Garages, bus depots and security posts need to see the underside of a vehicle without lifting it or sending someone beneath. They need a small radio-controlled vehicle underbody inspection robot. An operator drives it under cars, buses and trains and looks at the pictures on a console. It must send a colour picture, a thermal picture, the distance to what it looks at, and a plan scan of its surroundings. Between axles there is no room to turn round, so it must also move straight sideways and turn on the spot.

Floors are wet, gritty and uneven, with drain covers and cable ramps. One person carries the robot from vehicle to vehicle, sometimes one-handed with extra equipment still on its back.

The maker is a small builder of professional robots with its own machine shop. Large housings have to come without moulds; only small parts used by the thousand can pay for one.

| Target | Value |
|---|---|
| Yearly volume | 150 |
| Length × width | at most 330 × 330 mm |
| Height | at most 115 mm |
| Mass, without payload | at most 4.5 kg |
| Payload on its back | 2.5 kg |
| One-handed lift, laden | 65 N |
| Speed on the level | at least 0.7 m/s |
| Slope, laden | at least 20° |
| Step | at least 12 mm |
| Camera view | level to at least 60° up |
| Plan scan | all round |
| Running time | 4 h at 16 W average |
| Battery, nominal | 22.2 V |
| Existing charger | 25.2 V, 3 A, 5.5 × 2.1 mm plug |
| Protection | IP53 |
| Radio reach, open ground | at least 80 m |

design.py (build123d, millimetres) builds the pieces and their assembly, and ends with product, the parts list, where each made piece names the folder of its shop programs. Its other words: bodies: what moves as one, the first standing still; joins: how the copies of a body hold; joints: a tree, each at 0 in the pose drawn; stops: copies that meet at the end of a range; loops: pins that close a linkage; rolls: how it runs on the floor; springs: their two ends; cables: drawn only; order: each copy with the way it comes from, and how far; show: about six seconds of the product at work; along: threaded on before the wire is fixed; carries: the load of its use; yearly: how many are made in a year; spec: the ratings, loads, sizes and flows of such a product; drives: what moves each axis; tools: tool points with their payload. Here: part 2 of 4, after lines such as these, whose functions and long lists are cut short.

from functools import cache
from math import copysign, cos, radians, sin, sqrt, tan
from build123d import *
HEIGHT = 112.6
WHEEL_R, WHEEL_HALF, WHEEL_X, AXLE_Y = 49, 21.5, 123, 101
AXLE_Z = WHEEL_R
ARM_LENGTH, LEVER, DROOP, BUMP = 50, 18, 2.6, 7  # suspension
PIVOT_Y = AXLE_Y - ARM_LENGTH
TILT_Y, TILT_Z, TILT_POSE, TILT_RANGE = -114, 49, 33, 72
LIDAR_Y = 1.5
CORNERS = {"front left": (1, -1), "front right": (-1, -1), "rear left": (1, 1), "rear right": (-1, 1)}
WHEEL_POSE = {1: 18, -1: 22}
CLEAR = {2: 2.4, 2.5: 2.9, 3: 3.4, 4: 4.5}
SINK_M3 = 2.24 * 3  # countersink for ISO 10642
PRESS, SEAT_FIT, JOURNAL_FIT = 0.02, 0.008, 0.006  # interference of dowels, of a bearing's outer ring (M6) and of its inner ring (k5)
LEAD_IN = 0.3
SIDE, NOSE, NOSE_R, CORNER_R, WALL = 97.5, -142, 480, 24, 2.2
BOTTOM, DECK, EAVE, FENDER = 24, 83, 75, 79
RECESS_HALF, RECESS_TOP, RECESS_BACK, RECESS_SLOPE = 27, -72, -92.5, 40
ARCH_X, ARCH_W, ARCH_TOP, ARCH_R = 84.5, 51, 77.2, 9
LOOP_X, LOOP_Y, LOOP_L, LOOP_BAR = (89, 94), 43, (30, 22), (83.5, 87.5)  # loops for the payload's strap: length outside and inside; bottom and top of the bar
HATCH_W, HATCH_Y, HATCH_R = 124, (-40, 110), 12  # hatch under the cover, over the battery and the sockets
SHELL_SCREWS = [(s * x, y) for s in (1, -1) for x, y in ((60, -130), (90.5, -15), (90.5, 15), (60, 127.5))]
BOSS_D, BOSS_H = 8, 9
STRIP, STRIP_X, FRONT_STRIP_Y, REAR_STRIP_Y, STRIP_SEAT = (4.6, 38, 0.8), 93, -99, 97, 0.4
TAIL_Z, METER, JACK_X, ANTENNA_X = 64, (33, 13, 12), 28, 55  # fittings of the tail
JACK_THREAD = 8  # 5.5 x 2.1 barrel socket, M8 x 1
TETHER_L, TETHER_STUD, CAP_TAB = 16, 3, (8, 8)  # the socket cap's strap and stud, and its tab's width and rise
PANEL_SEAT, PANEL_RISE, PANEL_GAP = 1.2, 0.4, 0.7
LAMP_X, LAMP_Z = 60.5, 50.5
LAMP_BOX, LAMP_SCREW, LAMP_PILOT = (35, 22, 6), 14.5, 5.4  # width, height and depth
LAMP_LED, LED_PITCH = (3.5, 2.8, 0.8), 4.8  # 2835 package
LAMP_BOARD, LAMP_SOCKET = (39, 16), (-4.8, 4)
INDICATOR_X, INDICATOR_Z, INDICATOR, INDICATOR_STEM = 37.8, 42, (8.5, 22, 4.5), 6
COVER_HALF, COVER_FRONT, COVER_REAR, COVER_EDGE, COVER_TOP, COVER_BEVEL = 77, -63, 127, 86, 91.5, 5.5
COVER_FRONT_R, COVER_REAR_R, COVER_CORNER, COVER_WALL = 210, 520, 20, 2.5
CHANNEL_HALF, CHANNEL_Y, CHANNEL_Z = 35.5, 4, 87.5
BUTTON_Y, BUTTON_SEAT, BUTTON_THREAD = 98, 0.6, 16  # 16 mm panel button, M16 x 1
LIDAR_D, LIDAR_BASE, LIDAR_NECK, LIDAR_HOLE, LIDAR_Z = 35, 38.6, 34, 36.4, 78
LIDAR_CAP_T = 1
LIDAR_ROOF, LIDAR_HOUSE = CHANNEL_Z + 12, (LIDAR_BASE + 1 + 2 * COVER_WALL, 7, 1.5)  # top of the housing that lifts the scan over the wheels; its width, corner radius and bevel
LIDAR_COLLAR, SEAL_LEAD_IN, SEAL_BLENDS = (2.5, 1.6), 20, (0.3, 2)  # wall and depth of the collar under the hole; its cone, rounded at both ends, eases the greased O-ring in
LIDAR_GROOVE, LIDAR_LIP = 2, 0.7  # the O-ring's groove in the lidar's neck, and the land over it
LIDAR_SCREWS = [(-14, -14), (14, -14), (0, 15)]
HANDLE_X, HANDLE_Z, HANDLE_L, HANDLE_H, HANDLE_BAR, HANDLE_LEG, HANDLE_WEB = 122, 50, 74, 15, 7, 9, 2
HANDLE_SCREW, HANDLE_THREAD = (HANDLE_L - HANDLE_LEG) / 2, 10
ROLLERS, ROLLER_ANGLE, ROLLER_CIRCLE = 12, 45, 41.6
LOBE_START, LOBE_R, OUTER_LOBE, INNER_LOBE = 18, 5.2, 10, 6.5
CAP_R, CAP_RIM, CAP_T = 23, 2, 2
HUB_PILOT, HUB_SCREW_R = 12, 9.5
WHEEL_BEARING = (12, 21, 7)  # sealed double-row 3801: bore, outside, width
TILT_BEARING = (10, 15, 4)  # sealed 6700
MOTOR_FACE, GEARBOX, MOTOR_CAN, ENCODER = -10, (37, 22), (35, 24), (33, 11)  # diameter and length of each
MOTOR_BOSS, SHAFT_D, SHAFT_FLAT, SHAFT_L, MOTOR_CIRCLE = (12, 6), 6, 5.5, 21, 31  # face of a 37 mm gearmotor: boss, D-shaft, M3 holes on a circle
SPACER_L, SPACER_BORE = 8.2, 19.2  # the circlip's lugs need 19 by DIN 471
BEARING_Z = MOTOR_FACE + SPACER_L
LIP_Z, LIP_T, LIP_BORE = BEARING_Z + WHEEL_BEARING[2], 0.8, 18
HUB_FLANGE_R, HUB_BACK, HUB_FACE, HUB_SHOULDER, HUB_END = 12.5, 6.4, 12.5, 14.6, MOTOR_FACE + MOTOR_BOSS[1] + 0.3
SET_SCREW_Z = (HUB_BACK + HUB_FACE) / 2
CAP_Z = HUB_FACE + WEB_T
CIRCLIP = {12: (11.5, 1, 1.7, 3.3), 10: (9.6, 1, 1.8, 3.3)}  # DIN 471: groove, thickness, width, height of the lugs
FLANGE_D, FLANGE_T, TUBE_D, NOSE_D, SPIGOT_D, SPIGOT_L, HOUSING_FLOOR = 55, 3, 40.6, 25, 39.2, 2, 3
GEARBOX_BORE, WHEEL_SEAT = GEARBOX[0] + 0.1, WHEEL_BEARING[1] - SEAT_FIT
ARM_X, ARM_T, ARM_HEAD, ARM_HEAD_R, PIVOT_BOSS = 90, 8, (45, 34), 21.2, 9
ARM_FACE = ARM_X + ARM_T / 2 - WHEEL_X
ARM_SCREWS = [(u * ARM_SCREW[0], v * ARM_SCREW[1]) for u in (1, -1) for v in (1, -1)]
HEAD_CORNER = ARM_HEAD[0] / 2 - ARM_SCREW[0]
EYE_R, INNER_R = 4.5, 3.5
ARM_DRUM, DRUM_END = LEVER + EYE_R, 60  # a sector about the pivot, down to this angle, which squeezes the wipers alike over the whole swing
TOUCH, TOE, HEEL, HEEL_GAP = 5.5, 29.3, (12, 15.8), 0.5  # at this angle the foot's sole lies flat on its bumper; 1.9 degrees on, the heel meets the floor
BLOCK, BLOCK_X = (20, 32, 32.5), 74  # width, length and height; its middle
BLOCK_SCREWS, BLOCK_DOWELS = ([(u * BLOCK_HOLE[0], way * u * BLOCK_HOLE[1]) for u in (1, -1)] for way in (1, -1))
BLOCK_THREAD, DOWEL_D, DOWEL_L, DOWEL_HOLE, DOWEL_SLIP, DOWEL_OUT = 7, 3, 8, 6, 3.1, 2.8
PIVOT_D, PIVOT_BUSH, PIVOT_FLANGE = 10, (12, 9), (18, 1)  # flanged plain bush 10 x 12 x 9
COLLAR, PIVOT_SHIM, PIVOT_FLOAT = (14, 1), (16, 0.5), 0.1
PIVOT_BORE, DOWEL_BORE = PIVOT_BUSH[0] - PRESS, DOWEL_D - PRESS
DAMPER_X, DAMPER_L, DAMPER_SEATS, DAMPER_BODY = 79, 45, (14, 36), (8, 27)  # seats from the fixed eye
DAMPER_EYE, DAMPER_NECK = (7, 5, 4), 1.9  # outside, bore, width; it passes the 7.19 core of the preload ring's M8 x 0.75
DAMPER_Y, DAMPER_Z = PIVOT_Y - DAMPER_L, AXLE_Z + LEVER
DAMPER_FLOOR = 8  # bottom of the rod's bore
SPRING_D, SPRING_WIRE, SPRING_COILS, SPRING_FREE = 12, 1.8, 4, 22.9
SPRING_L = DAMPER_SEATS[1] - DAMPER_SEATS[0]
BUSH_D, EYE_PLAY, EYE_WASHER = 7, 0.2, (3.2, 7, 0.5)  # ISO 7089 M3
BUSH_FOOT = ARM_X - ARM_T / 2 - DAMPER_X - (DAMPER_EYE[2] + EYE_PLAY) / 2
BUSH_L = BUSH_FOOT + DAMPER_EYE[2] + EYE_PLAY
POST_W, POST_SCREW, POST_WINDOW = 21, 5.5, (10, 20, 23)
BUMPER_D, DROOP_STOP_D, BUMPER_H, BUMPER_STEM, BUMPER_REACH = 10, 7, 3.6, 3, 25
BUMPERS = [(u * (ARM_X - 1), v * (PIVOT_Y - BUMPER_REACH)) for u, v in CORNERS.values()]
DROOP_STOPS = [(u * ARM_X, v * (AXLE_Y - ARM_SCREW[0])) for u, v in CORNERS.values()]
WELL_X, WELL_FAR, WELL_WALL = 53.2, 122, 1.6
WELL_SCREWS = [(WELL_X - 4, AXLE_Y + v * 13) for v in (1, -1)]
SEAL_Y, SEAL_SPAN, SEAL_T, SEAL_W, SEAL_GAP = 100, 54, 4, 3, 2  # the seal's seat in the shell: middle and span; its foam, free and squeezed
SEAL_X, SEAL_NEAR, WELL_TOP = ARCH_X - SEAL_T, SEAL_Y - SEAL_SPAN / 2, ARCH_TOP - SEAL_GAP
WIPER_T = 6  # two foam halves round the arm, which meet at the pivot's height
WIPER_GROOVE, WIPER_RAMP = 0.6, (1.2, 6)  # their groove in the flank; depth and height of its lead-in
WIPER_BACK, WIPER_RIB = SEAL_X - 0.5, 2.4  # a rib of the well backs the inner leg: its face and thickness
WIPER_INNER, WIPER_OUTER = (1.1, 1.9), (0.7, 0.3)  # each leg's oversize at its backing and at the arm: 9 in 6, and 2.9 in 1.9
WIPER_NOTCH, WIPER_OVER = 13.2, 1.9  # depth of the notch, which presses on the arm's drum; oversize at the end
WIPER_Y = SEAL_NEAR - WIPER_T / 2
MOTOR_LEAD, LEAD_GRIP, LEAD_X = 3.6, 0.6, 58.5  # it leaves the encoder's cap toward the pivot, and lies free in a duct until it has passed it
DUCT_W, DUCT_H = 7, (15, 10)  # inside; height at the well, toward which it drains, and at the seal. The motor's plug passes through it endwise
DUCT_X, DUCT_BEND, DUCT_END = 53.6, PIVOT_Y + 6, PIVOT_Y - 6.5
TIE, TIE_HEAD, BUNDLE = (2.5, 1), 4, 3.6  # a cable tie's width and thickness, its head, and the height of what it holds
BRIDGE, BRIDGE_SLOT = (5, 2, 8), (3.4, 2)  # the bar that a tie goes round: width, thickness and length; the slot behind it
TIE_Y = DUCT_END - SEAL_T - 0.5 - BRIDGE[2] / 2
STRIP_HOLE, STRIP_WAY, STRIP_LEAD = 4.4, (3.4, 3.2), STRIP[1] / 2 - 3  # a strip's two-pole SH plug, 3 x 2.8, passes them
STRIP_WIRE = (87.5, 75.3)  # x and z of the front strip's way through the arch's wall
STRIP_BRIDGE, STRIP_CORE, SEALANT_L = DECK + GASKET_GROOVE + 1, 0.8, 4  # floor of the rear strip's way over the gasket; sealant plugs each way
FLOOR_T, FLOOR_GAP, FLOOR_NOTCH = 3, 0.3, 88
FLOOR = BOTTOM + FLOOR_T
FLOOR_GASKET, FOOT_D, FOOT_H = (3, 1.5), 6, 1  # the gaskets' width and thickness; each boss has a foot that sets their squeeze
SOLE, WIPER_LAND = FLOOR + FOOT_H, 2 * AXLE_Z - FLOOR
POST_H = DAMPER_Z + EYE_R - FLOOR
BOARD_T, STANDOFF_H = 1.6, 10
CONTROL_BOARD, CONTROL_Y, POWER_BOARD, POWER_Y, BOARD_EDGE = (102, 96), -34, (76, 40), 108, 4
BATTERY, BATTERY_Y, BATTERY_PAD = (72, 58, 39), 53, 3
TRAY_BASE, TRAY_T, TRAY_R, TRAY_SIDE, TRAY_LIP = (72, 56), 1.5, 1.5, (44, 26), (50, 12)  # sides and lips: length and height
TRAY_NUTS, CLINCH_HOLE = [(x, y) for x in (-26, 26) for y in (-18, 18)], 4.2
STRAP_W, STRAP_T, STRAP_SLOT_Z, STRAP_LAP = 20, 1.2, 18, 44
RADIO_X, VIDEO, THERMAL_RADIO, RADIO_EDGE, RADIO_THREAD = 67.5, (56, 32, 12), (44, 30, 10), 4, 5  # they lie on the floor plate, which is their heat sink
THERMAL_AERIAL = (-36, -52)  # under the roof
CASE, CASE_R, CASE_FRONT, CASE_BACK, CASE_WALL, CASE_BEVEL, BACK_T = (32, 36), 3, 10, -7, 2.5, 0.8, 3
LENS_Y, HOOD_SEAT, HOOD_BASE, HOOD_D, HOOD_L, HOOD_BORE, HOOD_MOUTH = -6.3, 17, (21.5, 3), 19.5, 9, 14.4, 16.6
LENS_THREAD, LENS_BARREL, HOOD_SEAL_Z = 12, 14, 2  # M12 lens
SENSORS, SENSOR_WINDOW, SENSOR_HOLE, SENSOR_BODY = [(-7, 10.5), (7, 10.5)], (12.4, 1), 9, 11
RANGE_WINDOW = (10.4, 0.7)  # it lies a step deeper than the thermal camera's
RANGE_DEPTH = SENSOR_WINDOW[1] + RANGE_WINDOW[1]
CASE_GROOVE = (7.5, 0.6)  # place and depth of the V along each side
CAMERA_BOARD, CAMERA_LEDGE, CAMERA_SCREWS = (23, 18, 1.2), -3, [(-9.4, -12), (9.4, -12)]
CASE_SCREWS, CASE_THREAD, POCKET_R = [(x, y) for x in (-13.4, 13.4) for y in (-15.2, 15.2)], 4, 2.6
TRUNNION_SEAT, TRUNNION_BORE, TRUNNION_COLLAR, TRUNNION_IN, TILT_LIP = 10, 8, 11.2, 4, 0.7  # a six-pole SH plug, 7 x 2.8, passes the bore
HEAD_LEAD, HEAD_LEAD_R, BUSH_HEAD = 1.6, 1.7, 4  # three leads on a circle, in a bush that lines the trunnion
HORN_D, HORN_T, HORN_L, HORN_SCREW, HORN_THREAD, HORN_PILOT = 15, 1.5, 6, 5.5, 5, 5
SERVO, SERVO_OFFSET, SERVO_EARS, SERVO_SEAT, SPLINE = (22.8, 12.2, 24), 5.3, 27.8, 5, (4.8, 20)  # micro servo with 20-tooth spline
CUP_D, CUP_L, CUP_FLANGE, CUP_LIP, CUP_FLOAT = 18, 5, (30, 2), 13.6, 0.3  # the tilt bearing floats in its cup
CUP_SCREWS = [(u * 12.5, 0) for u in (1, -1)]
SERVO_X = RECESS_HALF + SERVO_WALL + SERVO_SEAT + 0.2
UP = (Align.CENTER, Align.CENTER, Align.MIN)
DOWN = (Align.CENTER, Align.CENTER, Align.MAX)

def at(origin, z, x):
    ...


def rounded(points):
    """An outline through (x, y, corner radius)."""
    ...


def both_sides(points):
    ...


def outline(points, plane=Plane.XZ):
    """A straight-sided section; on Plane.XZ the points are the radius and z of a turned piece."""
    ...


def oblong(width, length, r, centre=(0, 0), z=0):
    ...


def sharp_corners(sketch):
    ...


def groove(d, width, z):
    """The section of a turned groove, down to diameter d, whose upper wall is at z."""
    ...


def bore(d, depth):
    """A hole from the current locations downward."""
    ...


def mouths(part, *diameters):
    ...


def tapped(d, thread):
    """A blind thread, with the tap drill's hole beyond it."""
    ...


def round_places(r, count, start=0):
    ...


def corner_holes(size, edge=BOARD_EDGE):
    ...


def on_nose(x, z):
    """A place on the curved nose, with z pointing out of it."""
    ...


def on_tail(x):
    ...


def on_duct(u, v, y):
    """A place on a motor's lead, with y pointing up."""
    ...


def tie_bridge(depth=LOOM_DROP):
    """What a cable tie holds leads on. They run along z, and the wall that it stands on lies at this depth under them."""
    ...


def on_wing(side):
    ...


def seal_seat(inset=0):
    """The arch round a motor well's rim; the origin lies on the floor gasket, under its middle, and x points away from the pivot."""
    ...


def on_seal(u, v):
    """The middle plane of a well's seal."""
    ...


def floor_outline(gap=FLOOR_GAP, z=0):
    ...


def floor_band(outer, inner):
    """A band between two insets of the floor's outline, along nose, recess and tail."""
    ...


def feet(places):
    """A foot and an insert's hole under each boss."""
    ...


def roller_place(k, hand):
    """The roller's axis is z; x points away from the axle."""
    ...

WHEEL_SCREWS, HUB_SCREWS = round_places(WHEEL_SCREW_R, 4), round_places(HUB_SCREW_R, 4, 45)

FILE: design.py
# ---- Wheel drive. Profiles are radius and z; a fit's clearance comes off the shaft.
HUB_JOURNAL, HUB_TIP = (WHEEL_BEARING[0] + JOURNAL_FIT) / 2, CAP_Z + CAP_T
HUB_INNER = [(HUB_JOURNAL - 0.3, HUB_END), (HUB_JOURNAL, HUB_END + 0.3), (HUB_JOURNAL, LIP_Z), (HUB_SHOULDER / 2, LIP_Z),
             (HUB_SHOULDER / 2, HUB_BACK), (HUB_FLANGE_R - 0.3, HUB_BACK), (HUB_FLANGE_R, HUB_BACK + 0.3)]
HUB_OUTER = [(HUB_FLANGE_R, HUB_FACE - 0.3), (HUB_FLANGE_R - 0.3, HUB_FACE), (HUB_PILOT / 2, HUB_FACE), (HUB_PILOT / 2, HUB_TIP - 0.5), (HUB_PILOT / 2 - 0.5, HUB_TIP)]


def circlip_groove(d, z):
    """DIN 471, for a clip that bears against z from below."""
    root, t = CIRCLIP[d][:2]
    return groove(root, t + 0.1, z)


def make_hub():
    with BuildPart() as p:
        revolve(outline([(SHAFT_D / 2, HUB_END), *HUB_INNER, *HUB_OUTER, (SHAFT_D / 2, HUB_TIP)]), Axis.Z)
        revolve(circlip_groove(WHEEL_BEARING[0], BEARING_Z), Axis.Z, mode=Mode.SUBTRACT)
        with Locations(*[(x, y, HUB_FACE) for x, y in HUB_SCREWS]):
            bore(3, HUB_FACE - HUB_BACK)
        with Locations(at((HUB_FLANGE_R, 0, SET_SCREW_Z), (1, 0, 0), (0, 1, 0))):
            bore(4, HUB_FLANGE_R)
    return p.part


FLANGE_Z = -WHEEL_HALF
HOUSING_BACK, HOUSING_FRONT, HOUSING_SHOULDER = ARM_FACE - SPIGOT_L, LIP_Z + LIP_T, MOTOR_FACE + HOUSING_FLOOR
HOUSING_NOSE = [(NOSE_D / 2 - 0.3, HOUSING_FRONT), (NOSE_D / 2, HOUSING_FRONT - 0.3), (NOSE_D / 2, HOUSING_SHOULDER), (TUBE_D / 2 - 0.5, HOUSING_SHOULDER),
                (TUBE_D / 2, HOUSING_SHOULDER - 0.5), (TUBE_D / 2, FLANGE_Z), (FLANGE_D / 2 - 0.5, FLANGE_Z), (FLANGE_D / 2, FLANGE_Z - 0.5)]
HOUSING_SPIGOT = [(SPIGOT_D / 2 - 0.32, HOUSING_BACK), (SPIGOT_D / 2 - 0.02, HOUSING_BACK + 0.3), (SPIGOT_D / 2 - 0.02, ARM_FACE), (FLANGE_D / 2, ARM_FACE)]
HOUSING_BORE = [(GEARBOX_BORE / 2 + 0.3, HOUSING_BACK), (GEARBOX_BORE / 2, HOUSING_BACK + 0.3), (GEARBOX_BORE / 2, MOTOR_FACE), (WHEEL_SEAT / 2 + 0.4, MOTOR_FACE),
                (WHEEL_SEAT / 2, MOTOR_FACE + 0.4), (WHEEL_SEAT / 2, LIP_Z), (LIP_BORE / 2, LIP_Z), (LIP_BORE / 2, HOUSING_FRONT)]
MOTOR_SCREWS = round_places(MOTOR_CIRCLE / 2, 3, 30)


def arm_head():
    """The outline round the gearbox, low enough to rise under the fender."""
    with BuildSketch() as s:
        RectangleRounded(*ARM_HEAD, HEAD_CORNER)
        Circle(ARM_HEAD_R)
        fillet(sharp_corners(s), 6)
    return s.sketch


def make_motor_housing():
    with BuildPart() as p:
        revolve(outline(HOUSING_NOSE + HOUSING_SPIGOT[::-1] + HOUSING_BORE), Axis.Z)
        with BuildSketch(Plane.XY.offset(ARM_FACE)):
            Circle(FLANGE_D)
            add(arm_head(), mode=Mode.SUBTRACT)
        extrude(amount=FLANGE_Z - FLANGE_T - ARM_FACE, mode=Mode.SUBTRACT)
        with Locations(*ARM_SCREWS):
            Hole(CLEAR[3] / 2)
        with Locations(*MOTOR_SCREWS):
            Hole(CLEAR[3] / 2)
    return p.part


SPACER_D = WHEEL_BEARING[1] - 0.1


def make_bearing_spacer():
    with BuildPart() as p:
        Cylinder(SPACER_D / 2, SPACER_L, align=UP)
        Hole(SPACER_BORE / 2)
    return p.part


# ---- Suspension
def arm_foot():
    """As it stands when its sole touches the bumper."""
    sole, heel = FLOOR + BUMPER_H - AXLE_Z, FLOOR + HEEL_GAP - AXLE_Z
    return rounded([(0, 2, 0), (-TOE, sole + 5, 2.5), (-TOE, sole, 2.5), (-HEEL[1] - 3.7, sole, INNER_R), (-HEEL[1], heel, 2), (-HEEL[0], heel, 2), (2, 0, 0)])


def arm_outline():
    """Origin on the pivot, x toward the axle, y up."""
    reach = 2 * ARM_DRUM
    with BuildSketch() as s:
        Circle(ARM_DRUM)
        Polygon((0, 0), (reach, -reach * tan(radians(DRUM_END))), (reach, reach), (0, reach), align=None, mode=Mode.INTERSECT)
        Circle(PIVOT_BOSS)
        SlotCenterPoint((0, LEVER / 2), (0, LEVER), 2 * EYE_R)
        add(arm_foot(), rotation=-TOUCH)
        Rectangle(ARM_LENGTH, 2 * PIVOT_BOSS, align=(Align.MIN, Align.CENTER))
        with Locations((ARM_LENGTH, 0)):
            add(arm_head())
        fillet(sharp_corners(s), INNER_R)
    return s.sketch


ARM_THREADS = [(0, LEVER)] + [(ARM_LENGTH + x, y) for x, y in ARM_SCREWS]


def make_arm():
    with BuildPart() as p:
        extrude(arm_outline(), ARM_T / 2, both=True)
        Hole(PIVOT_D / 2)
        with Locations((ARM_LENGTH, 0)):
            Hole(SPIGOT_D / 2)
        chamfer(mouths(p, PIVOT_D, SPIGOT_D), LEAD_IN)
        with Locations(*ARM_THREADS):
            Hole(3 / 2)
    return p.part


PIVOT_R, PIVOT_SEAT_R = (PIVOT_D - 0.04) / 2, (PIVOT_D + 0.04) / 2  # running in the bushes, pressed in the arm
PIVOT_STACK = -COLLAR[1] - BLOCK[0] - 2 * PIVOT_FLANGE[1]
PIVOT_CLIP = PIVOT_STACK - PIVOT_SHIM[1] - PIVOT_FLOAT
PIVOT_JOURNAL = [(PIVOT_R - 0.4, PIVOT_CLIP - 2.5), (PIVOT_R, PIVOT_CLIP - 2.1), (PIVOT_R, -COLLAR[1]), (COLLAR[0] / 2, -COLLAR[1]), (COLLAR[0] / 2, 0)]
PIVOT_SEAT = [(PIVOT_SEAT_R, 0), (PIVOT_SEAT_R, ARM_T - 1), (PIVOT_SEAT_R - 0.3, ARM_T - 0.2)]


def make_pivot_shaft():
    with BuildPart() as p:
        revolve(outline([(0, PIVOT_JOURNAL[0][1]), *PIVOT_JOURNAL, *PIVOT_SEAT, (0, PIVOT_SEAT[-1][1])]), Axis.Z)
        revolve(circlip_groove(PIVOT_D, PIVOT_CLIP), Axis.Z, mode=Mode.SUBTRACT)
    return p.part


def block_outline():
    """Seen along the pivot."""
    return oblong(BLOCK[1], BLOCK[2], 1, (0, BLOCK[2] / 2))


BLOCK_WINDOW = (14, 7, 7)


def block_window():
    return oblong(*BLOCK_WINDOW[:2], BLOCK_WINDOW[1] / 2, (0, BLOCK_WINDOW[2]))


def make_pivot_block():
    with BuildPart() as p:
        extrude(Plane.YZ * block_outline(), BLOCK[0] / 2, both=True)
        extrude(Plane.YZ * block_window(), BLOCK[0], both=True, mode=Mode.SUBTRACT)
        with Locations(Pos(0, 0, AXLE_Z - FLOOR) * Rot(0, 90, 0)):
            Hole(PIVOT_BORE / 2)
        chamfer(mouths(p, PIVOT_BORE), LEAD_IN)
        with Locations(*[Pos(x, y) * Rot(180, 0, 0) for x, y in BLOCK_SCREWS]):
            tapped(3, BLOCK_THREAD)
        with Locations(*[Pos(x, y) * Rot(180, 0, 0) for x, y in BLOCK_DOWELS]):
            bore(DOWEL_BORE, DOWEL_HOLE)
    return p.part


POST_THREADS = [(u * DAMPER_Y, DAMPER_Z - FLOOR) for u in (1, -1)]


def post_outline():
    return rounded(both_sides([(POST_W / 2, 0, 1), (POST_W / 2, POST_H, EYE_R)]))


def post_window():
    return oblong(*POST_WINDOW[:2], POST_WINDOW[0] / 2, (0, POST_WINDOW[2]))


def make_damper_post():
    with BuildPart() as p:
        extrude(post_outline(), ARM_T / 2, both=True)
        extrude(post_window(), ARM_T, both=True, mode=Mode.SUBTRACT)
        with Locations(*POST_THREADS):
            Hole(3 / 2)
        with Locations(*[at((u * POST_SCREW, 0, 0), (0, -1, 0), (1, 0, 0)) for u in (1, -1)]):
            tapped(3, BLOCK_THREAD)
    return p.part


BUSH_PIN, BUSH_BORE = DAMPER_EYE[1] - 0.06, 3.1
BUSH_OUTSIDE = [(BUSH_PIN / 2, BUSH_L), (BUSH_PIN / 2, BUSH_FOOT), (BUSH_D / 2, BUSH_FOOT), (BUSH_D / 2, 0)]


def make_damper_bush():  # its end of 11 mm2 bears 165 MPa under the washer, with the screw at its full 1.1 N m
    with BuildPart() as p:
        revolve(outline([(BUSH_BORE / 2, BUSH_L), *BUSH_OUTSIDE, (BUSH_BORE / 2, 0)]), Axis.Z)
    return p.part


def make_spring():
    with BuildPart() as p:
        Cylinder(SPRING_D / 2, SPRING_L, align=UP)
        Hole(SPRING_D / 2 - SPRING_WIRE)
    return p.part


# ---- Motor wells
def well_section(wall=0):
    near, far, top, r = SEAL_NEAR + SEAL_GAP + wall, WELL_FAR - wall, WELL_TOP - wall, ARCH_R - SEAL_GAP - wall
    return Plane.YZ.offset(WELL_X + wall) * rounded([(near, SOLE, 0), (far, SOLE, 0), (far, top, r), (near, top, r)])


def duct_section(height, wall=0):
    return oblong(DUCT_W + 2 * wall, height + 2 * wall, 2.5 + wall)


def duct(wall=0):
    """From the well, inward round the end of the pivot's shaft, to the seal."""
    near = SEAL_NEAR + SEAL_GAP
    rows = ((LEAD_X, near + WELL_WALL, DUCT_H[0]), (LEAD_X, near, DUCT_H[0]), (DUCT_X, DUCT_BEND, sum(DUCT_H) / 2), (DUCT_X, DUCT_END, DUCT_H[1]))
    return [at((x, y, AXLE_Z), (0, 1, 0), (1, 0, 0)) * duct_section(height, wall) for x, y, height in rows]


@cache
def make_motor_well_lh():
    shelf, near = AXLE_Z - DUCT_H[1] / 2 - WELL_WALL - 0.2, SEAL_NEAR + SEAL_GAP
    tongue = [(TIE_Y - BRIDGE[2] / 2, shelf), (DUCT_END, shelf), (DUCT_END, shelf + 1),
              (DUCT_END + 6, shelf + 0.6), (DUCT_END + 6, shelf - 2), (TIE_Y - BRIDGE[2] / 2, shelf - 2)]
    rib = [(WIPER_BACK - WIPER_RIB, SOLE), (WIPER_BACK - WIPER_RAMP[0], SOLE), (WIPER_BACK, SOLE + WIPER_RAMP[1]),
           (WIPER_BACK, WIPER_LAND - 0.5), (WIPER_BACK - WIPER_RIB, WIPER_LAND - 0.5)]
    with BuildPart() as p:
        extrude(well_section(), ARCH_X - WELL_X, dir=(1, 0, 0))
        extrude(on_seal(1, 1) * seal_seat(SEAL_GAP), SEAL_T / 2, both=True)
        loft(duct(WELL_WALL)[1:], ruled=True)
        extrude(outline(tongue, Plane.YZ.offset(DUCT_X)), BRIDGE[0] / 2, both=True)
        add(on_duct(1, 1, TIE_Y) * tie_bridge(AXLE_Z - shelf))
        extrude(outline(rib, Plane.XZ.offset(-near - 1)), WIPER_T + SEAL_GAP + 0.6, dir=(0, -1, 0))
        for x, y in WELL_SCREWS:
            extrude(oblong(BOSS_D + 1, BOSS_D, 2, (x + 0.5, y), SOLE), BOSS_H - FOOT_H)
        extrude(well_section(WELL_WALL), ARCH_X - WELL_X, dir=(1, 0, 0), mode=Mode.SUBTRACT)
        loft(duct(), ruled=True, mode=Mode.SUBTRACT)
        feet(WELL_SCREWS)
    return p.part


def make_motor_well_rh():
    with BuildPart() as p:
        add(mirror(make_motor_well_lh(), Plane.XZ, mode=Mode.PRIVATE))
    return p.part


def make_well_seal():
    with BuildPart() as p:
        with BuildSketch():
            add(seal_seat(SEAL_GAP - SEAL_W))
            add(seal_seat(SEAL_GAP), mode=Mode.SUBTRACT)
        extrude(amount=SEAL_T, dir=(0, 0, 1))
    return p.part


def make_arm_wiper():
    inner, outer = WIPER_BACK - WIPER_INNER[0] - ARM_X, SIDE - WALL + WIPER_GROOVE + WIPER_OUTER[0] - ARM_X
    height, notch = AXLE_Z - FLOOR + WIPER_OVER, ARM_T - WIPER_INNER[1] - WIPER_OUTER[1]
    with BuildPart() as p:
        with BuildSketch():
            add(rounded([(inner, 0, 0.5), (outer, 0, 0.5), (outer, height, 1.5), (inner, height, 0.5)]))
            add(oblong(notch, 2 * WIPER_NOTCH, 0.5, ((WIPER_INNER[1] - WIPER_OUTER[1]) / 2, 0)), mode=Mode.SUBTRACT)
        extrude(amount=WIPER_T)
    return p.part


def make_lead_seal():  # a membrane on the duct's mouth, cut open to go round the motor's lead
    with BuildPart() as p:
        extrude(duct_section(DUCT_H[1], WELL_WALL), SEAL_T)
        Hole((MOTOR_LEAD - LEAD_GRIP) / 2)
    return p.part


# ---- Chassis
def on_blocks(points):
    return [(u * (BLOCK_X + x), v * PIVOT_Y + u * y) for u, v in CORNERS.values() for x, y in points]


STANDOFFS = [(x, y0 + y) for size, y0 in ((CONTROL_BOARD, CONTROL_Y), (POWER_BOARD, POWER_Y)) for x, y in corner_holes(size)]
POST_SCREWS = [(u * ARM_X, v * POST_SCREW) for u in (1, -1) for v in (1, -1)]
TRAY_SCREWS = [(x, BATTERY_Y + y) for x, y in TRAY_NUTS]
VIDEO_PLACE, THERMAL_PLACE = (Pos(u * RADIO_X, 0, FLOOR) * Rot(0, 0, 90) for u in (1, -1))
VIDEO_SCREWS, THERMAL_SCREWS = (corner_holes(size, RADIO_EDGE) for size in (VIDEO, THERMAL_RADIO))
RADIO_SCREWS = [(u * RADIO_X + y, x) for u, holes in ((1, VIDEO_SCREWS), (-1, THERMAL_SCREWS)) for x, y in holes]
WELL_BOSSES = [(u * x, v * y) for u, v in CORNERS.values() for x, y in WELL_SCREWS]
FLOOR_SCREWS = on_blocks(BLOCK_SCREWS) + POST_SCREWS + STANDOFFS + WELL_BOSSES + SHELL_SCREWS


def floor_plate_outline():
    with BuildSketch() as s:
        add(floor_outline())
        Rectangle(2 * (SIDE - FLOOR_GAP), 2 * FLOOR_NOTCH)
        with Locations(*[(u * (ARCH_X + 20), v * (FLOOR_NOTCH + 40)) for u, v in CORNERS.values()]):
            Rectangle(40, 80, mode=Mode.SUBTRACT)
        fillet(sharp_corners(s), 3.2)
    return s.sketch


def make_floor_plate():
    with BuildPart() as p:
        extrude(floor_plate_outline(), FLOOR_T)
        chamfer(p.faces().sort_by(Axis.Z)[0].edges(), LEAD_IN)
        with Locations(*[Pos(x, y) * Rot(180, 0, 0) for x, y in FLOOR_SCREWS + TRAY_SCREWS + RADIO_SCREWS]):
            CounterSinkHole(CLEAR[3] / 2, SINK_M3 / 2, counter_sink_angle=90)
        with Locations(*on_blocks(BLOCK_DOWELS)):
            Hole(DOWEL_SLIP / 2)
        with Locations(*BUMPERS, *DROOP_STOPS):
            Hole(BUMPER_STEM / 2)
    return p.part


def end_gasket(end):
    """It runs under the nose or the tail, and on under the walls of the two wells at that end."""
    width, near, edge = FLOOR_GASKET[0], SEAL_NEAR + SEAL_GAP, ARCH_X - 0.2
    run = [(edge, SEAL_NEAR), (SEAL_X, SEAL_NEAR), (SEAL_X, near), (WELL_X, near), (WELL_X, WELL_FAR), (SEAL_X, WELL_FAR), (SEAL_X, -NOSE), (edge, -NOSE),
           (edge, WELL_FAR - width), (WELL_X + width, WELL_FAR - width), (WELL_X + width, near + width), (edge, near + width)]
    with BuildPart() as p:
        with BuildSketch():
            add(floor_band(FLOOR_GAP, FLOOR_GAP + width))
            for side in (1, -1):
                Polygon(*[(side * x, end * y) for x, y in run][::-side * end], align=None)
            add(floor_outline(), mode=Mode.INTERSECT)
            with Locations((0, end * AXLE_Y)):
                Rectangle(2 * SIDE, AXLE_Y, mode=Mode.INTERSECT)
            with Locations(*SHELL_SCREWS):
                Circle(FOOT_D / 2 + 0.3, mode=Mode.SUBTRACT)
        extrude(amount=FLOOR_GASKET[1], dir=(0, 0, 1))
    return p.part


def make_front_gasket():
    return end_gasket(-1)


def make_rear_gasket():
    return end_gasket(1)


def make_flank_gasket():  # from one arm's wiper to the other's
    with BuildPart() as p:
        Box(FLOOR_GASKET[0], 2 * (SEAL_NEAR - WIPER_T), FLOOR_GASKET[1], align=UP)
    return p.part


def channel_section(base, height):
    """A U of the tray's sheet, whose flat base has this width."""
    with BuildSketch() as s:
        for t, mode in ((TRAY_T, Mode.ADD), (0, Mode.SUBTRACT)):
            half = base / 2 + TRAY_R + t
            add(rounded(both_sides([(half, TRAY_T - t, TRAY_R + t), (half, height, 0)])), mode=mode)
    return s.sketch


STRAP_SLOT = (STRAP_W + 4, 3)


def make_battery_tray():
    with BuildPart() as p:
        Box(*TRAY_BASE, TRAY_T, align=UP)
        extrude(Plane.XZ * channel_section(TRAY_BASE[0], TRAY_SIDE[1]), TRAY_SIDE[0] / 2, both=True)
        extrude(Plane.YZ * channel_section(TRAY_BASE[1], TRAY_LIP[1]), TRAY_LIP[0] / 2, both=True)
        extrude(Plane.YZ * oblong(*STRAP_SLOT, STRAP_SLOT[1] / 2, (0, STRAP_SLOT_Z)), TRAY_BASE[0], both=True, mode=Mode.SUBTRACT)
        with Locations(*TRAY_NUTS):
            Hole(CLINCH_HOLE / 2)
    return p.part


def make_battery_pad():
    with BuildPart() as p:
        with BuildSketch():
            RectangleRounded(TRAY_BASE[0] - 2, TRAY_BASE[1] - 2, 3)
            with Locations(*TRAY_NUTS):
                Circle(4, mode=Mode.SUBTRACT)
        extrude(amount=BATTERY_PAD)
    return p.part


def bare_board(size, holes, d):
    with BuildPart() as p:
        with BuildSketch():
            Rectangle(*size)
            with Locations(*holes):
                Circle(d / 2, mode=Mode.SUBTRACT)
        extrude(amount=BOARD_T)
    return p.part


def make_control_board():
    return bare_board(CONTROL_BOARD, corner_holes(CONTROL_BOARD), 3.2)


def make_power_board():
    return bare_board(POWER_BOARD, corner_holes(POWER_BOARD), 3.2)


LAMP_HOLES, LAMP_LEDS = [(u * LAMP_SCREW, 0) for u in (1, -1)], [(k * LED_PITCH, 0) for k in (-1, 0, 1)]


def make_lamp_board():
    return bare_board(LAMP_BOARD, LAMP_HOLES, 2.7)


# ---- Camera head
def case_outline():
    return oblong(*CASE, CASE_R)


def case_room():
    """Room for the three modules and for their leads, which leave through the trunnion."""
    with BuildSketch() as s:
        with Locations(*SENSORS):
            Circle(SENSOR_BODY / 2 + 0.2)
        with Locations((0, LENS_Y)):
            Circle(HOOD_SEAT / 2 + 0.2)
        add(rounded(both_sides([(CASE[0] / 2 - TRUNNION_IN, -3.6, POCKET_R), (CASE[0] / 2 - TRUNNION_IN, 10.5, 0)])))
        fillet([v for v in sharp_corners(s) if abs(v.X) > 11], POCKET_R)
    return s.sketch


def case_ledge(gap=0):
    return oblong(CAMERA_BOARD[0] + 0.6 - 2 * gap, CAMERA_BOARD[1] + 0.6 - 2 * gap, POCKET_R, (0, LENS_Y))


def on_case_side(side, y=0):
    return at((side * CASE[0] / 2, y, 0), (side, 0, 0), (0, 1, 0))


def make_camera_case():
    with BuildPart() as p:
        extrude(Plane.XY.offset(CASE_BACK) * case_outline(), CASE_FRONT - CASE_BACK)
        chamfer(p.faces().sort_by(Axis.Z)[-1].edges(), CASE_BEVEL)
        extrude(Plane.XY.offset(CASE_BACK) * case_room(), CASE_FRONT - CASE_WALL - CASE_BACK, mode=Mode.SUBTRACT)
        extrude(Plane.XY.offset(CASE_BACK) * case_ledge(), CAMERA_LEDGE - CASE_BACK, mode=Mode.SUBTRACT)
        with Locations((0, LENS_Y, CASE_FRONT)):
            bore(HOOD_SEAT, CASE_WALL)
        with Locations(*[(x, y, CASE_FRONT) for x, y in SENSORS]):
            bore(SENSOR_WINDOW[0] + 0.2, SENSOR_WINDOW[1])
            bore(SENSOR_HOLE, CASE_WALL)
        with Locations((*SENSORS[1], CASE_FRONT)):
            bore(RANGE_WINDOW[0] + 0.2, RANGE_DEPTH)
        with Locations(*[Pos(x, y, z) * Rot(180, 0, 0) for holes, z in ((CASE_SCREWS, CASE_BACK), (CAMERA_SCREWS, CAMERA_LEDGE)) for x, y in holes]):
            tapped(2, CASE_THREAD)
        z, depth = CASE_GROOVE
        for side in (1, -1):
            vee = [(side * CASE[0] / 2, z - depth), (side * (CASE[0] / 2 - depth), z), (side * CASE[0] / 2, z + depth)]
            extrude(outline(vee), CASE[1] / 2, both=True, mode=Mode.SUBTRACT)
        with Locations(on_case_side(-1)):
            bore(TRUNNION_SEAT, TRUNNION_IN + 1)
        with Locations(on_case_side(1)):
            bore(HORN_PILOT, TRUNNION_IN + 1)
        with Locations(on_case_side(1, HORN_SCREW), on_case_side(1, -HORN_SCREW)):
            tapped(2, HORN_THREAD)
    return p.part


BACK_SPIGOT = 1


def make_camera_back():
    with BuildPart() as p:
        extrude(case_outline(), -BACK_T)
        extrude(case_ledge(0.1), BACK_SPIGOT)
        with Locations(*CASE_SCREWS):
            Hole(CLEAR[2] / 2)
    return p.part


HOOD_OUTSIDE = [(HOOD_D / 2 - 0.6, HOOD_L), (HOOD_D / 2, HOOD_L - 0.6), (HOOD_D / 2, HOOD_BASE[1]), (HOOD_BASE[0] / 2, HOOD_BASE[1] - 1), (HOOD_BASE[0] / 2, 0)]
HOOD_SPIGOT = [(HOOD_SEAT / 2 - 0.03, 0), (HOOD_SEAT / 2 - 0.03, 0.3 - CASE_WALL), (HOOD_SEAT / 2 - 0.33, -CASE_WALL)]
HOOD_INSIDE = [(HOOD_MOUTH / 2, HOOD_L), (HOOD_BORE / 2, HOOD_L - 1.1), (HOOD_BORE / 2, -CASE_WALL)]

def make_lens_hood():
    with BuildPart() as p:
        revolve(outline(HOOD_OUTSIDE + HOOD_SPIGOT + HOOD_INSIDE[::-1]), Axis.Z)
    return p.part


TRUNNION_SHOULDER = RECESS_HALF + TILT_LIP - CASE[0] / 2
TRUNNION_TIP = TRUNNION_SHOULDER + TILT_BEARING[2] - 0.2
TRUNNION_R = (TILT_BEARING[0] + JOURNAL_FIT) / 2
TRUNNION_JOURNAL = [(TRUNNION_R - 0.3, TRUNNION_TIP), (TRUNNION_R, TRUNNION_TIP - 0.3), (TRUNNION_R, TRUNNION_SHOULDER),
                    (TRUNNION_COLLAR / 2, TRUNNION_SHOULDER), (TRUNNION_COLLAR / 2, 0)]
TRUNNION_PRESS = [(TRUNNION_SEAT / 2 + PRESS, 0), (TRUNNION_SEAT / 2 + PRESS, 0.6 - TRUNNION_IN), (TRUNNION_SEAT / 2 - 0.2, -TRUNNION_IN)]


def make_trunnion():
    with BuildPart() as p:
        revolve(outline([(TRUNNION_BORE / 2, TRUNNION_TIP), *TRUNNION_JOURNAL, *TRUNNION_PRESS, (TRUNNION_BORE / 2, -TRUNNION_IN)]), Axis.Z)
    return p.part


CUP_H, CUP_SEAT = CUP_L + CUP_FLANGE[1], TILT_BEARING[2] + CUP_FLOAT
CUP_OUTSIDE = [(CUP_D / 2 - LEAD_IN, 0), (CUP_D / 2, LEAD_IN), (CUP_D / 2, CUP_L), (CUP_FLANGE[0] / 2, CUP_L), (CUP_FLANGE[0] / 2, CUP_H)]
CUP_INSIDE = [(TILT_BEARING[1] / 2 + LEAD_IN, 0), (TILT_BEARING[1] / 2, LEAD_IN), (TILT_BEARING[1] / 2, CUP_SEAT), (CUP_LIP / 2, CUP_SEAT), (CUP_LIP / 2, CUP_H)]


def make_bearing_cup():  # H7 seat of the 6700
    with BuildPart() as p:
        revolve(outline(CUP_OUTSIDE + CUP_INSIDE[::-1]), Axis.Z)
        with Locations(*CUP_SCREWS):
            Hole(CLEAR[2] / 2)
    return p.part


# ---- Bought parts, to their catalogue sizes
HEADS = {"ISO4762": {2: (3.8, 2), 3: (5.5, 3)}, "ISO7380": {3: (5.7, 1.65), 4: (7.6, 2.2)},
         "ISO7045": {2: (4, 1.6), 2.5: (5, 2.1), 3: (5.6, 2.4)}, "TAPPING": {2.2: (4.2, 1.8), 2.9: (5.5, 2.4)}}


def make_screw(kind, d, length):
    r, point = d / 2, (0.8 * d, 0.1 * d) if kind == "TAPPING" else (0.12 * d, 0.38 * d)
    shank = [(0, -length), (point[1], -length), (r, point[0] - length)]
    if kind == "ISO10642":
        top, head = 0, [(r, r - SINK_M3 / 2), (SINK_M3 / 2, 0)]
    elif kind == "ISO4026":
        top, head = 0, [(r, 0)]
    else:
        across, top = HEADS[kind][d]
        side, crown = {"ISO4762": (0.9, 0.9), "ISO7380": (0.3, 0.5)}.get(kind, (0.5, 0.62))
        head = [(r, 0), (across / 2, 0), (across / 2, side * top), (crown * across / 2, top)]
    with BuildPart() as p:
        revolve(outline(shank + head + [(0, top)]), Axis.Z)
        with BuildSketch(Plane.XY.offset(top)):
            if kind in ("ISO7045", "TAPPING"):
                Rectangle(0.9 * d, 0.22 * d)
                Rectangle(0.22 * d, 0.9 * d)
            else:
                RegularPolygon({"ISO4762": 0.4, "ISO4026": 0.25}.get(kind, 0.32) * d, 6, major_radius=False)
        extrude(amount=-0.4 * d, mode=Mode.SUBTRACT)
    return p.part


def make_ring(inside, outside, height, z=0):
    with BuildPart() as p:
        with Locations((0, 0, z)):
            Cylinder(outside / 2, height, align=UP)
        Hole(inside / 2)
    return p.part


def make_disc(d, height):
    with BuildPart() as p:
        Cylinder(d / 2, height, align=UP)
    return p.part


def make_pin(d, length):
    with BuildPart() as p:
        Cylinder(d / 2, length, align=UP)
        chamfer(p.edges().filter_by(GeomType.CIRCLE), 0.3)
    return p.part


def make_hexagon(d, flats, height):
    with BuildPart() as p:
        with BuildSketch():
            RegularPolygon(flats / 2, 6, major_radius=False)
            Circle(d / 2, mode=Mode.SUBTRACT)
        extrude(amount=height)
    return p.part


def make_turned(points):
    with BuildPart() as p:
        revolve(outline(points), Axis.Z)
    return p.part


def make_flat(width, length, height, r):
    with BuildPart() as p:
        extrude(oblong(width, length, r), height)
    return p.part


def make_bearing(sizes):
    d, outside, width = sizes
    race = d + (outside - d) * 0.32
    return make_ring(d, race, width), make_ring(race + 0.4, outside, width)


def make_pivot_bush():
    (d, length), (flange, t) = PIVOT_BUSH, PIVOT_FLANGE
    return make_turned([(PIVOT_D / 2, 0), (flange / 2, 0), (flange / 2, t), (d / 2, t), (d / 2, length - 0.5), (d / 2 - 0.3, length), (PIVOT_D / 2, length)])


def make_circlip(d):
    root, t, width, lug = CIRCLIP[d]
    with BuildPart() as p:
        with BuildSketch():
            Circle(root / 2 + width)
            with Locations(*[((root + lug) / 2, v * 2.3) for v in (1, -1)]):
                Circle(lug / 2 + 0.1)
                Circle(0.75, mode=Mode.SUBTRACT)
            Circle(root / 2 + lug, mode=Mode.INTERSECT)
            Circle(root / 2, mode=Mode.SUBTRACT)
            Rectangle(d, 1.5, align=(Align.MIN, Align.CENTER), mode=Mode.SUBTRACT)
        extrude(amount=-t)
    return p.part


def make_cable_bush():
    """Slit to each lead, so that it is fitted after the plugs have passed; z = 0 is the trunnion's tip."""
    with BuildPart() as p:
        Cylinder(TRUNNION_BORE / 2 + 0.04, TRUNNION_TIP + TRUNNION_IN, align=DOWN)
        Cylinder(TRUNNION_BORE / 2 + 0.8, BUSH_HEAD, align=UP)
        with PolarLocations(HEAD_LEAD_R, 3):
            Hole(HEAD_LEAD / 2)
            Box(TRUNNION_BORE, 0.1, 4 * TRUNNION_TIP, align=(Align.MIN, Align.CENTER, Align.CENTER), mode=Mode.SUBTRACT)
    return p.part


def make_cable_tie():
    """Drawn tight round a bridge's bar and the leads on it, and cut off at its head."""
    half, top, under, t = BRIDGE[0] / 2, BUNDLE / 2, -BUNDLE / 2 - BRIDGE[1], TIE[1]
    with BuildPart() as p:
        with BuildSketch():
            add(rounded(both_sides([(half + t, top + t, half + t - 0.2), (half + t, under - t, t)])))
            add(rounded(both_sides([(half, top, half - 0.2), (half, under, 0)])), mode=Mode.SUBTRACT)
        extrude(amount=TIE[0] / 2, both=True)
        with Locations((0, top)):
            Box(TIE_HEAD, TIE_HEAD - 1, TIE_HEAD, align=(Align.CENTER, Align.MIN, Align.CENTER))
    return p.part


def make_wire_seal():
    """Sealant round a strip's two wires, as it has cured in their way."""
    with BuildPart() as p:
        Box(*STRIP_WAY, SEALANT_L)
        extrude(oblong(2 * STRIP_CORE, STRIP_CORE, STRIP_CORE / 2), SEALANT_L, both=True, mode=Mode.SUBTRACT)
    return p.part


GEARBOX_HOLES, GEARBOX_THREAD = round_places(MOTOR_CIRCLE / 2, 6, 30), 6
MOTOR_L = GEARBOX[1] + MOTOR_CAN[1] + ENCODER[1]


def make_gearmotor():
    with BuildPart() as p:
        for d, length in (GEARBOX, (MOTOR_CAN[0], MOTOR_L - ENCODER[1]), (ENCODER[0], MOTOR_L)):
            Cylinder(d / 2, length, align=DOWN)
        Cylinder(MOTOR_BOSS[0] / 2, MOTOR_BOSS[1], align=UP)
        with Locations(*GEARBOX_HOLES):
            bore(3, GEARBOX_THREAD)
        with Locations((0, 0, MOTOR_BOSS[1])):
            bore(SHAFT_D + 0.06, MOTOR_BOSS[1] + 8)
    return p.part


def make_motor_shaft():
    with BuildPart() as p:
        with Locations((0, 0, -8)):
            Cylinder(SHAFT_D / 2 - 0.01, SHAFT_L + 8, align=UP)
        with Locations((SHAFT_FLAT - SHAFT_D / 2, 0, SHAFT_L)):
            Box(2, SHAFT_D, 12, align=(Align.MIN, Align.CENTER, Align.MAX), mode=Mode.SUBTRACT)
    return p.part


def make_damper_end(z, profile):
    """The damper's axis is z, and its eyes lie along x."""
    with BuildPart() as p:
        with Locations((0, 0, z)):
            Sphere(DAMPER_EYE[0] / 2, rotation=(0, 90, 0))
            Box(DAMPER_EYE[2], 10, 10, mode=Mode.INTERSECT)
        revolve(outline(profile), Axis.Z)
        with Locations(Pos(0, 0, z) * Rot(0, 90, 0)):
            Hole(DAMPER_EYE[1] / 2)
    return p.part


def make_damper_body():
    r, length = DAMPER_BODY[0] / 2, DAMPER_BODY[1]
    return make_damper_end(0, [(0, 2.8), (DAMPER_NECK, 2.8), (DAMPER_NECK, 4), (r, 6), (r, length), (1.53, length), (1.53, DAMPER_FLOOR), (0, DAMPER_FLOOR)])


def make_damper_rod():
    seat, r = DAMPER_SEATS[1], SPRING_D / 2 + 0.25
    return make_damper_end(DAMPER_L, [(0, DAMPER_SEATS[0]), (1.5, DAMPER_SEATS[0]), (1.5, seat - 1.5), (4.1, seat - 1.5), (4.1, seat),
                                      (r, seat), (r, seat + 1.5), (DAMPER_NECK, seat + 4), (DAMPER_NECK, DAMPER_L - 2.8), (0, DAMPER_L - 2.8)])


def make_bumper(d):
    r, stem = d / 2, BUMPER_STEM / 2
    return make_turned([(0, BUMPER_H), (r - 0.5, BUMPER_H), (r, BUMPER_H - 0.5), (r, 0), (stem, 0),
                        (stem, -FLOOR_T), (stem + 0.5, -FLOOR_T), (stem - 0.5, -FLOOR_T - 1.5), (0, -FLOOR_T - 1.5)])


def make_clinch_nut():
    return make_turned([(1.5, -0.9), (CLINCH_HOLE / 2, -0.9), (CLINCH_HOLE / 2, 0), (3.15, 0), (3.15, 1.5), (1.5, 1.5)])


def make_battery():
    with BuildPart() as p:
        extrude(Plane.YZ * oblong(*BATTERY[1:], 9, (0, BATTERY[2] / 2)), BATTERY[0] / 2, both=True)
    return p.part


BATTERY_Z = FLOOR + TRAY_T + BATTERY_PAD


def make_strap():
    """Each half is looped through a slot of the tray, and the two close over the battery, where the upper one is peeled off."""
    t, x, top, z = STRAP_T, BATTERY[0] / 2 + 0.1, BATTERY_Z + BATTERY[2] - FLOOR, STRAP_SLOT_Z + STRAP_SLOT[1] / 2
    out, lap = TRAY_BASE[0] / 2 + TRAY_R + TRAY_T + 0.1, STRAP_LAP / 2
    outer = [(out + t, top - 6, 0), (out + t, z - t, t), (x, z - t, t), (x, top, 0)]
    inner = [(x + t, top + t, t), (x + t, z, 0), (out, z, 0), (out, top - 6, 0)]
    upper = [(lap + 4, top + t), (lap, top + 2 * t), (-lap, top + 2 * t), (-lap - 8, top + 2 * t + 3), (-lap - 8, top + t + 3), (-lap, top + t)]
    with BuildPart() as p:
        extrude(Plane.XZ * rounded(both_sides(inner + outer)), STRAP_W / 2, both=True)
        extrude(outline(upper), STRAP_W / 2, both=True)
    return p.part


def make_payload_strap():
    """As it lies round both loops on the bare cover; over a payload it is let out, and drawn tight by its buckle."""
    (near, far), (low, top), t, edge = LOOP_X, LOOP_BAR, STRAP_T, COVER_HALF - COVER_BEVEL
    x, z, lie = (near + far) / 2, (low + top) / 2, COVER_TOP + 0.1
    with BuildPart() as p:
        with BuildSketch(Plane.XZ):
            Polygon(*both_sides([(edge, lie), (near, top + 0.1), (near, top + 0.1 + t), (edge, lie + 2 * t)]), align=None)
            with Locations((x, z), (-x, z)):
                RectangleRounded(far - near + 0.2 + 2 * t, top - low + 0.2 + 2 * t, t)
                Rectangle(far - near + 0.2, top - low + 0.2, mode=Mode.SUBTRACT)
        extrude(amount=STRAP_W / 2, both=True)
        with Locations((50, 0, lie + 0.4)):
            Box(30, STRAP_W + 6, 6, align=UP)
    return p.part


def make_radio(size):
    """A finned case with a flat base, and its sockets on top at both ends."""
    with BuildPart() as p:
        extrude(oblong(*size[:2], 2), size[2])
        with Locations((0, 0, size[2])):
            with GridLocations(4, 1, size[0] // 4 - 4, 1):
                Box(2.4, size[1], 4, align=DOWN, mode=Mode.SUBTRACT)
            with GridLocations(size[0] - 2 * RADIO_EDGE, 1, 2, 1):
                Box(5, size[1] - 4, 2, align=UP)
        with Locations(*[Pos(x, y) * Rot(180, 0, 0) for x, y in corner_holes(size, RADIO_EDGE)]):
            bore(3, RADIO_THREAD)
    return p.part


LIDAR_BASE_H, TURRET_Z = LIDAR_ROOF - COVER_WALL - LIDAR_COLLAR[1] - 0.2 - LIDAR_Z, LIDAR_ROOF + 0.3 - LIDAR_Z
LIDAR_SEAL_Z = LIDAR_ROOF - LIDAR_LIP - LIDAR_GROOVE / 2 - LIDAR_Z


def make_lidar_base():
    with BuildPart() as p:
        extrude(oblong(LIDAR_BASE, LIDAR_BASE, 4), LIDAR_BASE_H)
        Cylinder(LIDAR_HOLE / 2 - 0.2, TURRET_Z - 0.3, align=UP)
        revolve(groove(LIDAR_NECK, LIDAR_GROOVE, LIDAR_SEAL_Z + LIDAR_GROOVE / 2), Axis.Z, mode=Mode.SUBTRACT)
        with Locations((0, 0, TURRET_Z)):
            bore(8.06, 8)
        with Locations(*[Pos(x, y) * Rot(180, 0, 0) for x, y in LIDAR_SCREWS]):
            bore(2.5, 6)
    return p.part


def make_lidar_cap():
    """It is bonded to the base and lets the infrared through; the turret spins inside."""
    height = HEIGHT - LIDAR_Z - TURRET_Z + 0.3
    with BuildPart() as p:
        Cylinder(LIDAR_D / 2, height, align=UP)
        fillet(p.faces().sort_by(Axis.Z)[-1].edges(), 0.7)
        Cylinder(LIDAR_D / 2 - LIDAR_CAP_T, height - LIDAR_CAP_T, align=UP, mode=Mode.SUBTRACT)
    return p.part


def make_lidar_turret():
    r, height = LIDAR_D / 2 - LIDAR_CAP_T - 0.5, HEIGHT - LIDAR_Z - TURRET_Z - LIDAR_CAP_T - 0.5
    with BuildPart() as p:
        Cylinder(r, height, align=UP)
        Cylinder(4, 8, align=DOWN)
        with Locations((0, -r, height / 2)):
            Box(10, 2.6, 8, mode=Mode.SUBTRACT)
    return p.part


def make_o_ring(d, cord):
    with BuildPart() as p:
        Torus((d + cord) / 2, cord / 2)
    return p.part


def make_power_button():
    r = BUTTON_THREAD / 2
    return make_turned([(0, 4.8), (5.6, 4.6), (6.2, 4), (6.5, 4.2), (7.6, 4), (9.5, 1.6), (9.5, 0), (r, 0), (r, -11), (r - 1, -11), (r - 1, -19), (0, -19)])


def make_charge_socket():
    r = JACK_THREAD / 2
    return make_turned([(2.9, 2), (5, 2), (5, 0), (r, 0), (r, -8), (3.25, -8), (3.25, -13), (0, -13), (0, 0), (1, 0), (1, -7), (2.9, -7)])


def make_socket_cap():
    """A plug with a beaded tab to pull it by, and a strap whose barbed stud stays in the tail's wall."""
    stud, (width, rise) = TETHER_STUD / 2, CAP_TAB
    tab = both_sides([(0.8, 3), (0.8, 0.5 + rise), (1.8, 1.5 + rise), (1.8, 3.5 + rise)])
    with BuildPart() as p:
        revolve(outline([(0, 3.5), (4.5, 3.5), (5, 3), (5, 2), (3, 2), (3, 0.2), (0, 0.2)]), Axis.Z)
        extrude(outline(tab, Plane.YZ), width / 2, both=True)
        extrude(oblong(3, TETHER_L, 1.5, (0, -TETHER_L / 2), 2), 1)
        with Locations((0, -TETHER_L)):
            add(make_turned([(0, 3), (3, 3), (3, 0), (stud, 0), (stud, -WALL), (stud + 0.6, -WALL), (stud - 0.5, -WALL - 2.5), (0, -WALL - 2.5)]))
    return p.part


def make_meter():
    with BuildPart() as p:
        extrude(oblong(METER[0] + 4, METER[1] + 4, 2), 1.5)
        Box(*METER, align=DOWN)
        barb = [(METER[0] / 2 + 0.6, -WALL), (METER[0] / 2, -WALL - 3)]
        extrude(outline(both_sides(barb)), 3, both=True)
    return p.part


def make_led(d):
    height = {3: 5.2, 5: 8.6}[d]
    with BuildPart() as p:
        Cylinder(d / 2, height, align=UP)
        fillet(p.faces().sort_by(Axis.Z)[-1].edges(), d / 2 - 0.15)
        Cylinder(d / 2 + 0.4, 1, align=UP)
        Box(3, 0.5, 4, align=DOWN)
    return p.part


def spline(tight=0):
    r, teeth = (SPLINE[0] - tight) / 2, SPLINE[1]
    tips, roots = round_places(r, teeth), round_places(r - 0.3, teeth, 180 / teeth)
    return outline([point for tooth in zip(tips, roots) for point in tooth], Plane.XY)


SERVO_TOWER = SERVO_SEAT + 4
SERVO_HOLES = [(SERVO_OFFSET + u * SERVO_EARS / 2, 0) for u in (1, -1)]
HORN_TOP = SERVO_X - CASE[0] / 2 - HORN_L


def make_servo_case():
    """z points along the shaft from the face of the ears."""
    with BuildPart() as p:
        with Locations((SERVO_OFFSET, 0, SERVO_SEAT)):
            Box(*SERVO, align=DOWN)
        with Locations((SERVO_OFFSET, 0, 0)):
            Box(SERVO_EARS + 4.4, SERVO[1], 2, align=DOWN)
        Cylinder(SERVO[1] / 2 - 0.2, SERVO_TOWER, align=UP)
        with Locations(*SERVO_HOLES):
            bore(2.4, 2)
        with Locations((0, 0, SERVO_TOWER)):
            bore(6.06, 5)
    return p.part


def make_servo_output():
    with BuildPart() as p:
        with Locations((0, 0, SERVO_TOWER - 5)):
            Cylinder(3, HORN_TOP - SERVO_TOWER + 5, align=UP)
        extrude(Plane.XY.offset(HORN_TOP) * spline(), 3.2, dir=(0, 0, 1))
    return p.part


def make_servo_horn():
    with BuildPart() as p:
        Cylinder(HORN_D / 2, HORN_T, align=UP)
        Cylinder(3.4, HORN_L, align=UP)
        Cylinder(HORN_PILOT / 2 - 0.03, 1.5, align=DOWN)
        extrude(Plane.XY.offset(HORN_L) * spline(PRESS), 3.5, dir=(0, 0, -1), mode=Mode.SUBTRACT)
        with GridLocations(2 * HORN_SCREW, 1, 2, 1):
            Hole(CLEAR[2] / 2)
    return p.part


def make_colour_camera():
    """A board, an M12 holder and the lens; z = 0 is the board's front."""
    front, seal = CASE_FRONT + HOOD_L - 1.2 - CAMERA_LEDGE, CASE_FRONT + HOOD_SEAL_Z - CAMERA_LEDGE
    r, neck = LENS_BARREL / 2, LENS_THREAD / 2
    with BuildPart() as p:
        extrude(oblong(*CAMERA_BOARD[:2], 2.4), -CAMERA_BOARD[2])
        revolve(outline([(0, 0), (r, 0), (r, seal - 1), (neck, seal - 1), (neck, seal + 1), (r, seal + 1), (r, front), (5.8, front), (4.6, front - 1.2),
                         (3.6, front - 1.2), (3.6, front - 0.6), (2.8, front - 0.6), (2.4, front - 1.6), (0, front - 0.9)]), Axis.Z)
        with Locations(*[(x, y - LENS_Y) for x, y in CAMERA_SCREWS]):
            bore(2.2, CAMERA_BOARD[2])
    return p.part


def make_sensor(length, window_depth):
    """A round module; z = 0 is its shoulder."""
    nose = CASE_WALL - window_depth - 0.2
    return make_turned([(0, -length), (SENSOR_BODY / 2, -length), (SENSOR_BODY / 2, 0),
                        (SENSOR_HOLE / 2 - 0.05, 0), (SENSOR_HOLE / 2 - 0.05, nose), (3.4, nose), (2, -0.4), (0, 0)])


# ---- Where the pieces stand
FLIP = Rot(180, 0, 0)
AXLES = [at((u * WHEEL_X, v * AXLE_Y, AXLE_Z), (u, 0, 0), (0, u, 0)) for u, v in CORNERS.values()]
WHEELS = [axle * Rot(0, 0, WHEEL_POSE[u]) for axle, (u, v) in zip(AXLES, CORNERS.values())]
HANDS = [-u * v for u, v in CORNERS.values()]  # two hands, alike on the diagonals; on four wheels of one hand it could not move sideways
RH_WHEELS, LH_WHEELS = ([w for w, hand in zip(WHEELS, HANDS) if hand == h] for h in (1, -1))
ROLLER_PLACES = [w * roller_place(k, hand) for w, hand in zip(WHEELS, HANDS) for k in range(ROLLERS)]
PIVOTS = [at((u * (ARM_X - ARM_T / 2), v * PIVOT_Y, AXLE_Z), (u, 0, 0), (0, u, 0)) for u, v in CORNERS.values()]
PIVOT_BUSHES = [pivot * place for pivot in PIVOTS for place in (Pos(0, 0, -COLLAR[1]) * FLIP, Pos(0, 0, PIVOT_STACK))]
WASHERS = [roller * turn * Pos(0, 0, LOBE_START) for roller in ROLLER_PLACES for turn in (Location(), FLIP)]
DAMPERS = [at((u * DAMPER_X, v * DAMPER_Y, DAMPER_Z), (0, v, 0), (1, 0, 0)) for u, v in CORNERS.values()]
BUSHES = [at((u * (ARM_X - ARM_T / 2), v * y, DAMPER_Z), (-u, 0, 0), (0, 1, 0)) for u, v in CORNERS.values() for y in (DAMPER_Y, PIVOT_Y)]
HANDLE_SCREWS = [at((u * (SIDE - WALL), v * HANDLE_SCREW, HANDLE_Z), (-u, 0, 0), (0, 1, 0)) for u in (1, -1) for v in (1, -1)]
LAMPS = [on_nose(u * LAMP_X, LAMP_Z) for u in (1, -1)]
LAMP_BOARDS = [lamp * Pos(0, 0, -LAMP_BOX[2] - BOARD_T) for lamp in LAMPS]
INDICATORS = [on_nose(u * INDICATOR_X, INDICATOR_Z) * Pos(0, 0, PANEL_RISE) for u in (1, -1)]
STRIPS = [Pos(u * STRIP_X, FRONT_STRIP_Y, FENDER - STRIP_SEAT) for u in (1, -1)] + [on_wing(u) * Pos(0, 0, -STRIP_SEAT) for u in (1, -1)]
WIRE_SEALS = [at((u * STRIP_WIRE[0], -WIPER_Y, STRIP_WIRE[1]), (0, 1, 0), (1, 0, 0)) for u in (1, -1)] \
    + [at((u * (HATCH_W / 2 + SEALANT_L), REAR_STRIP_Y - STRIP_LEAD, STRIP_BRIDGE + STRIP_WAY[1] / 2), (1, 0, 0), (0, 1, 0)) for u in (1, -1)]
HEAD = Pos(0, TILT_Y, TILT_Z) * Rot(90 - TILT_POSE, 0, 0)
SERVO_PLACE = at((SERVO_X, TILT_Y, TILT_Z), (-1, 0, 0), (0, 1, 0))
TILT_SEAT = at((-RECESS_HALF - TILT_LIP, TILT_Y, TILT_Z), (-1, 0, 0), (0, 1, 0))
ANTENNAS = [on_tail(u * ANTENNA_X) * Pos(0, 0, -WALL) for u in (1, -1)] + [Pos(*THERMAL_AERIAL, DECK - WALL)]
LIDAR = Pos(0, LIDAR_Y, LIDAR_Z)
BUTTON = Pos(0, BUTTON_Y, CHANNEL_Z - BUTTON_SEAT)
TRAY = Pos(0, BATTERY_Y, FLOOR)
LH_WELLS, RH_WELLS = ([Rot(0, 0, 90 - 90 * u) for (u, v), hand in zip(CORNERS.values(), HANDS) if hand == h] for h in (-1, 1))
WIPERS = [at((u * ARM_X, v * WIPER_Y, AXLE_Z), (0, -u * up, 0), (u, 0, 0)) for u, v in CORNERS.values() for up in (1, -1)]
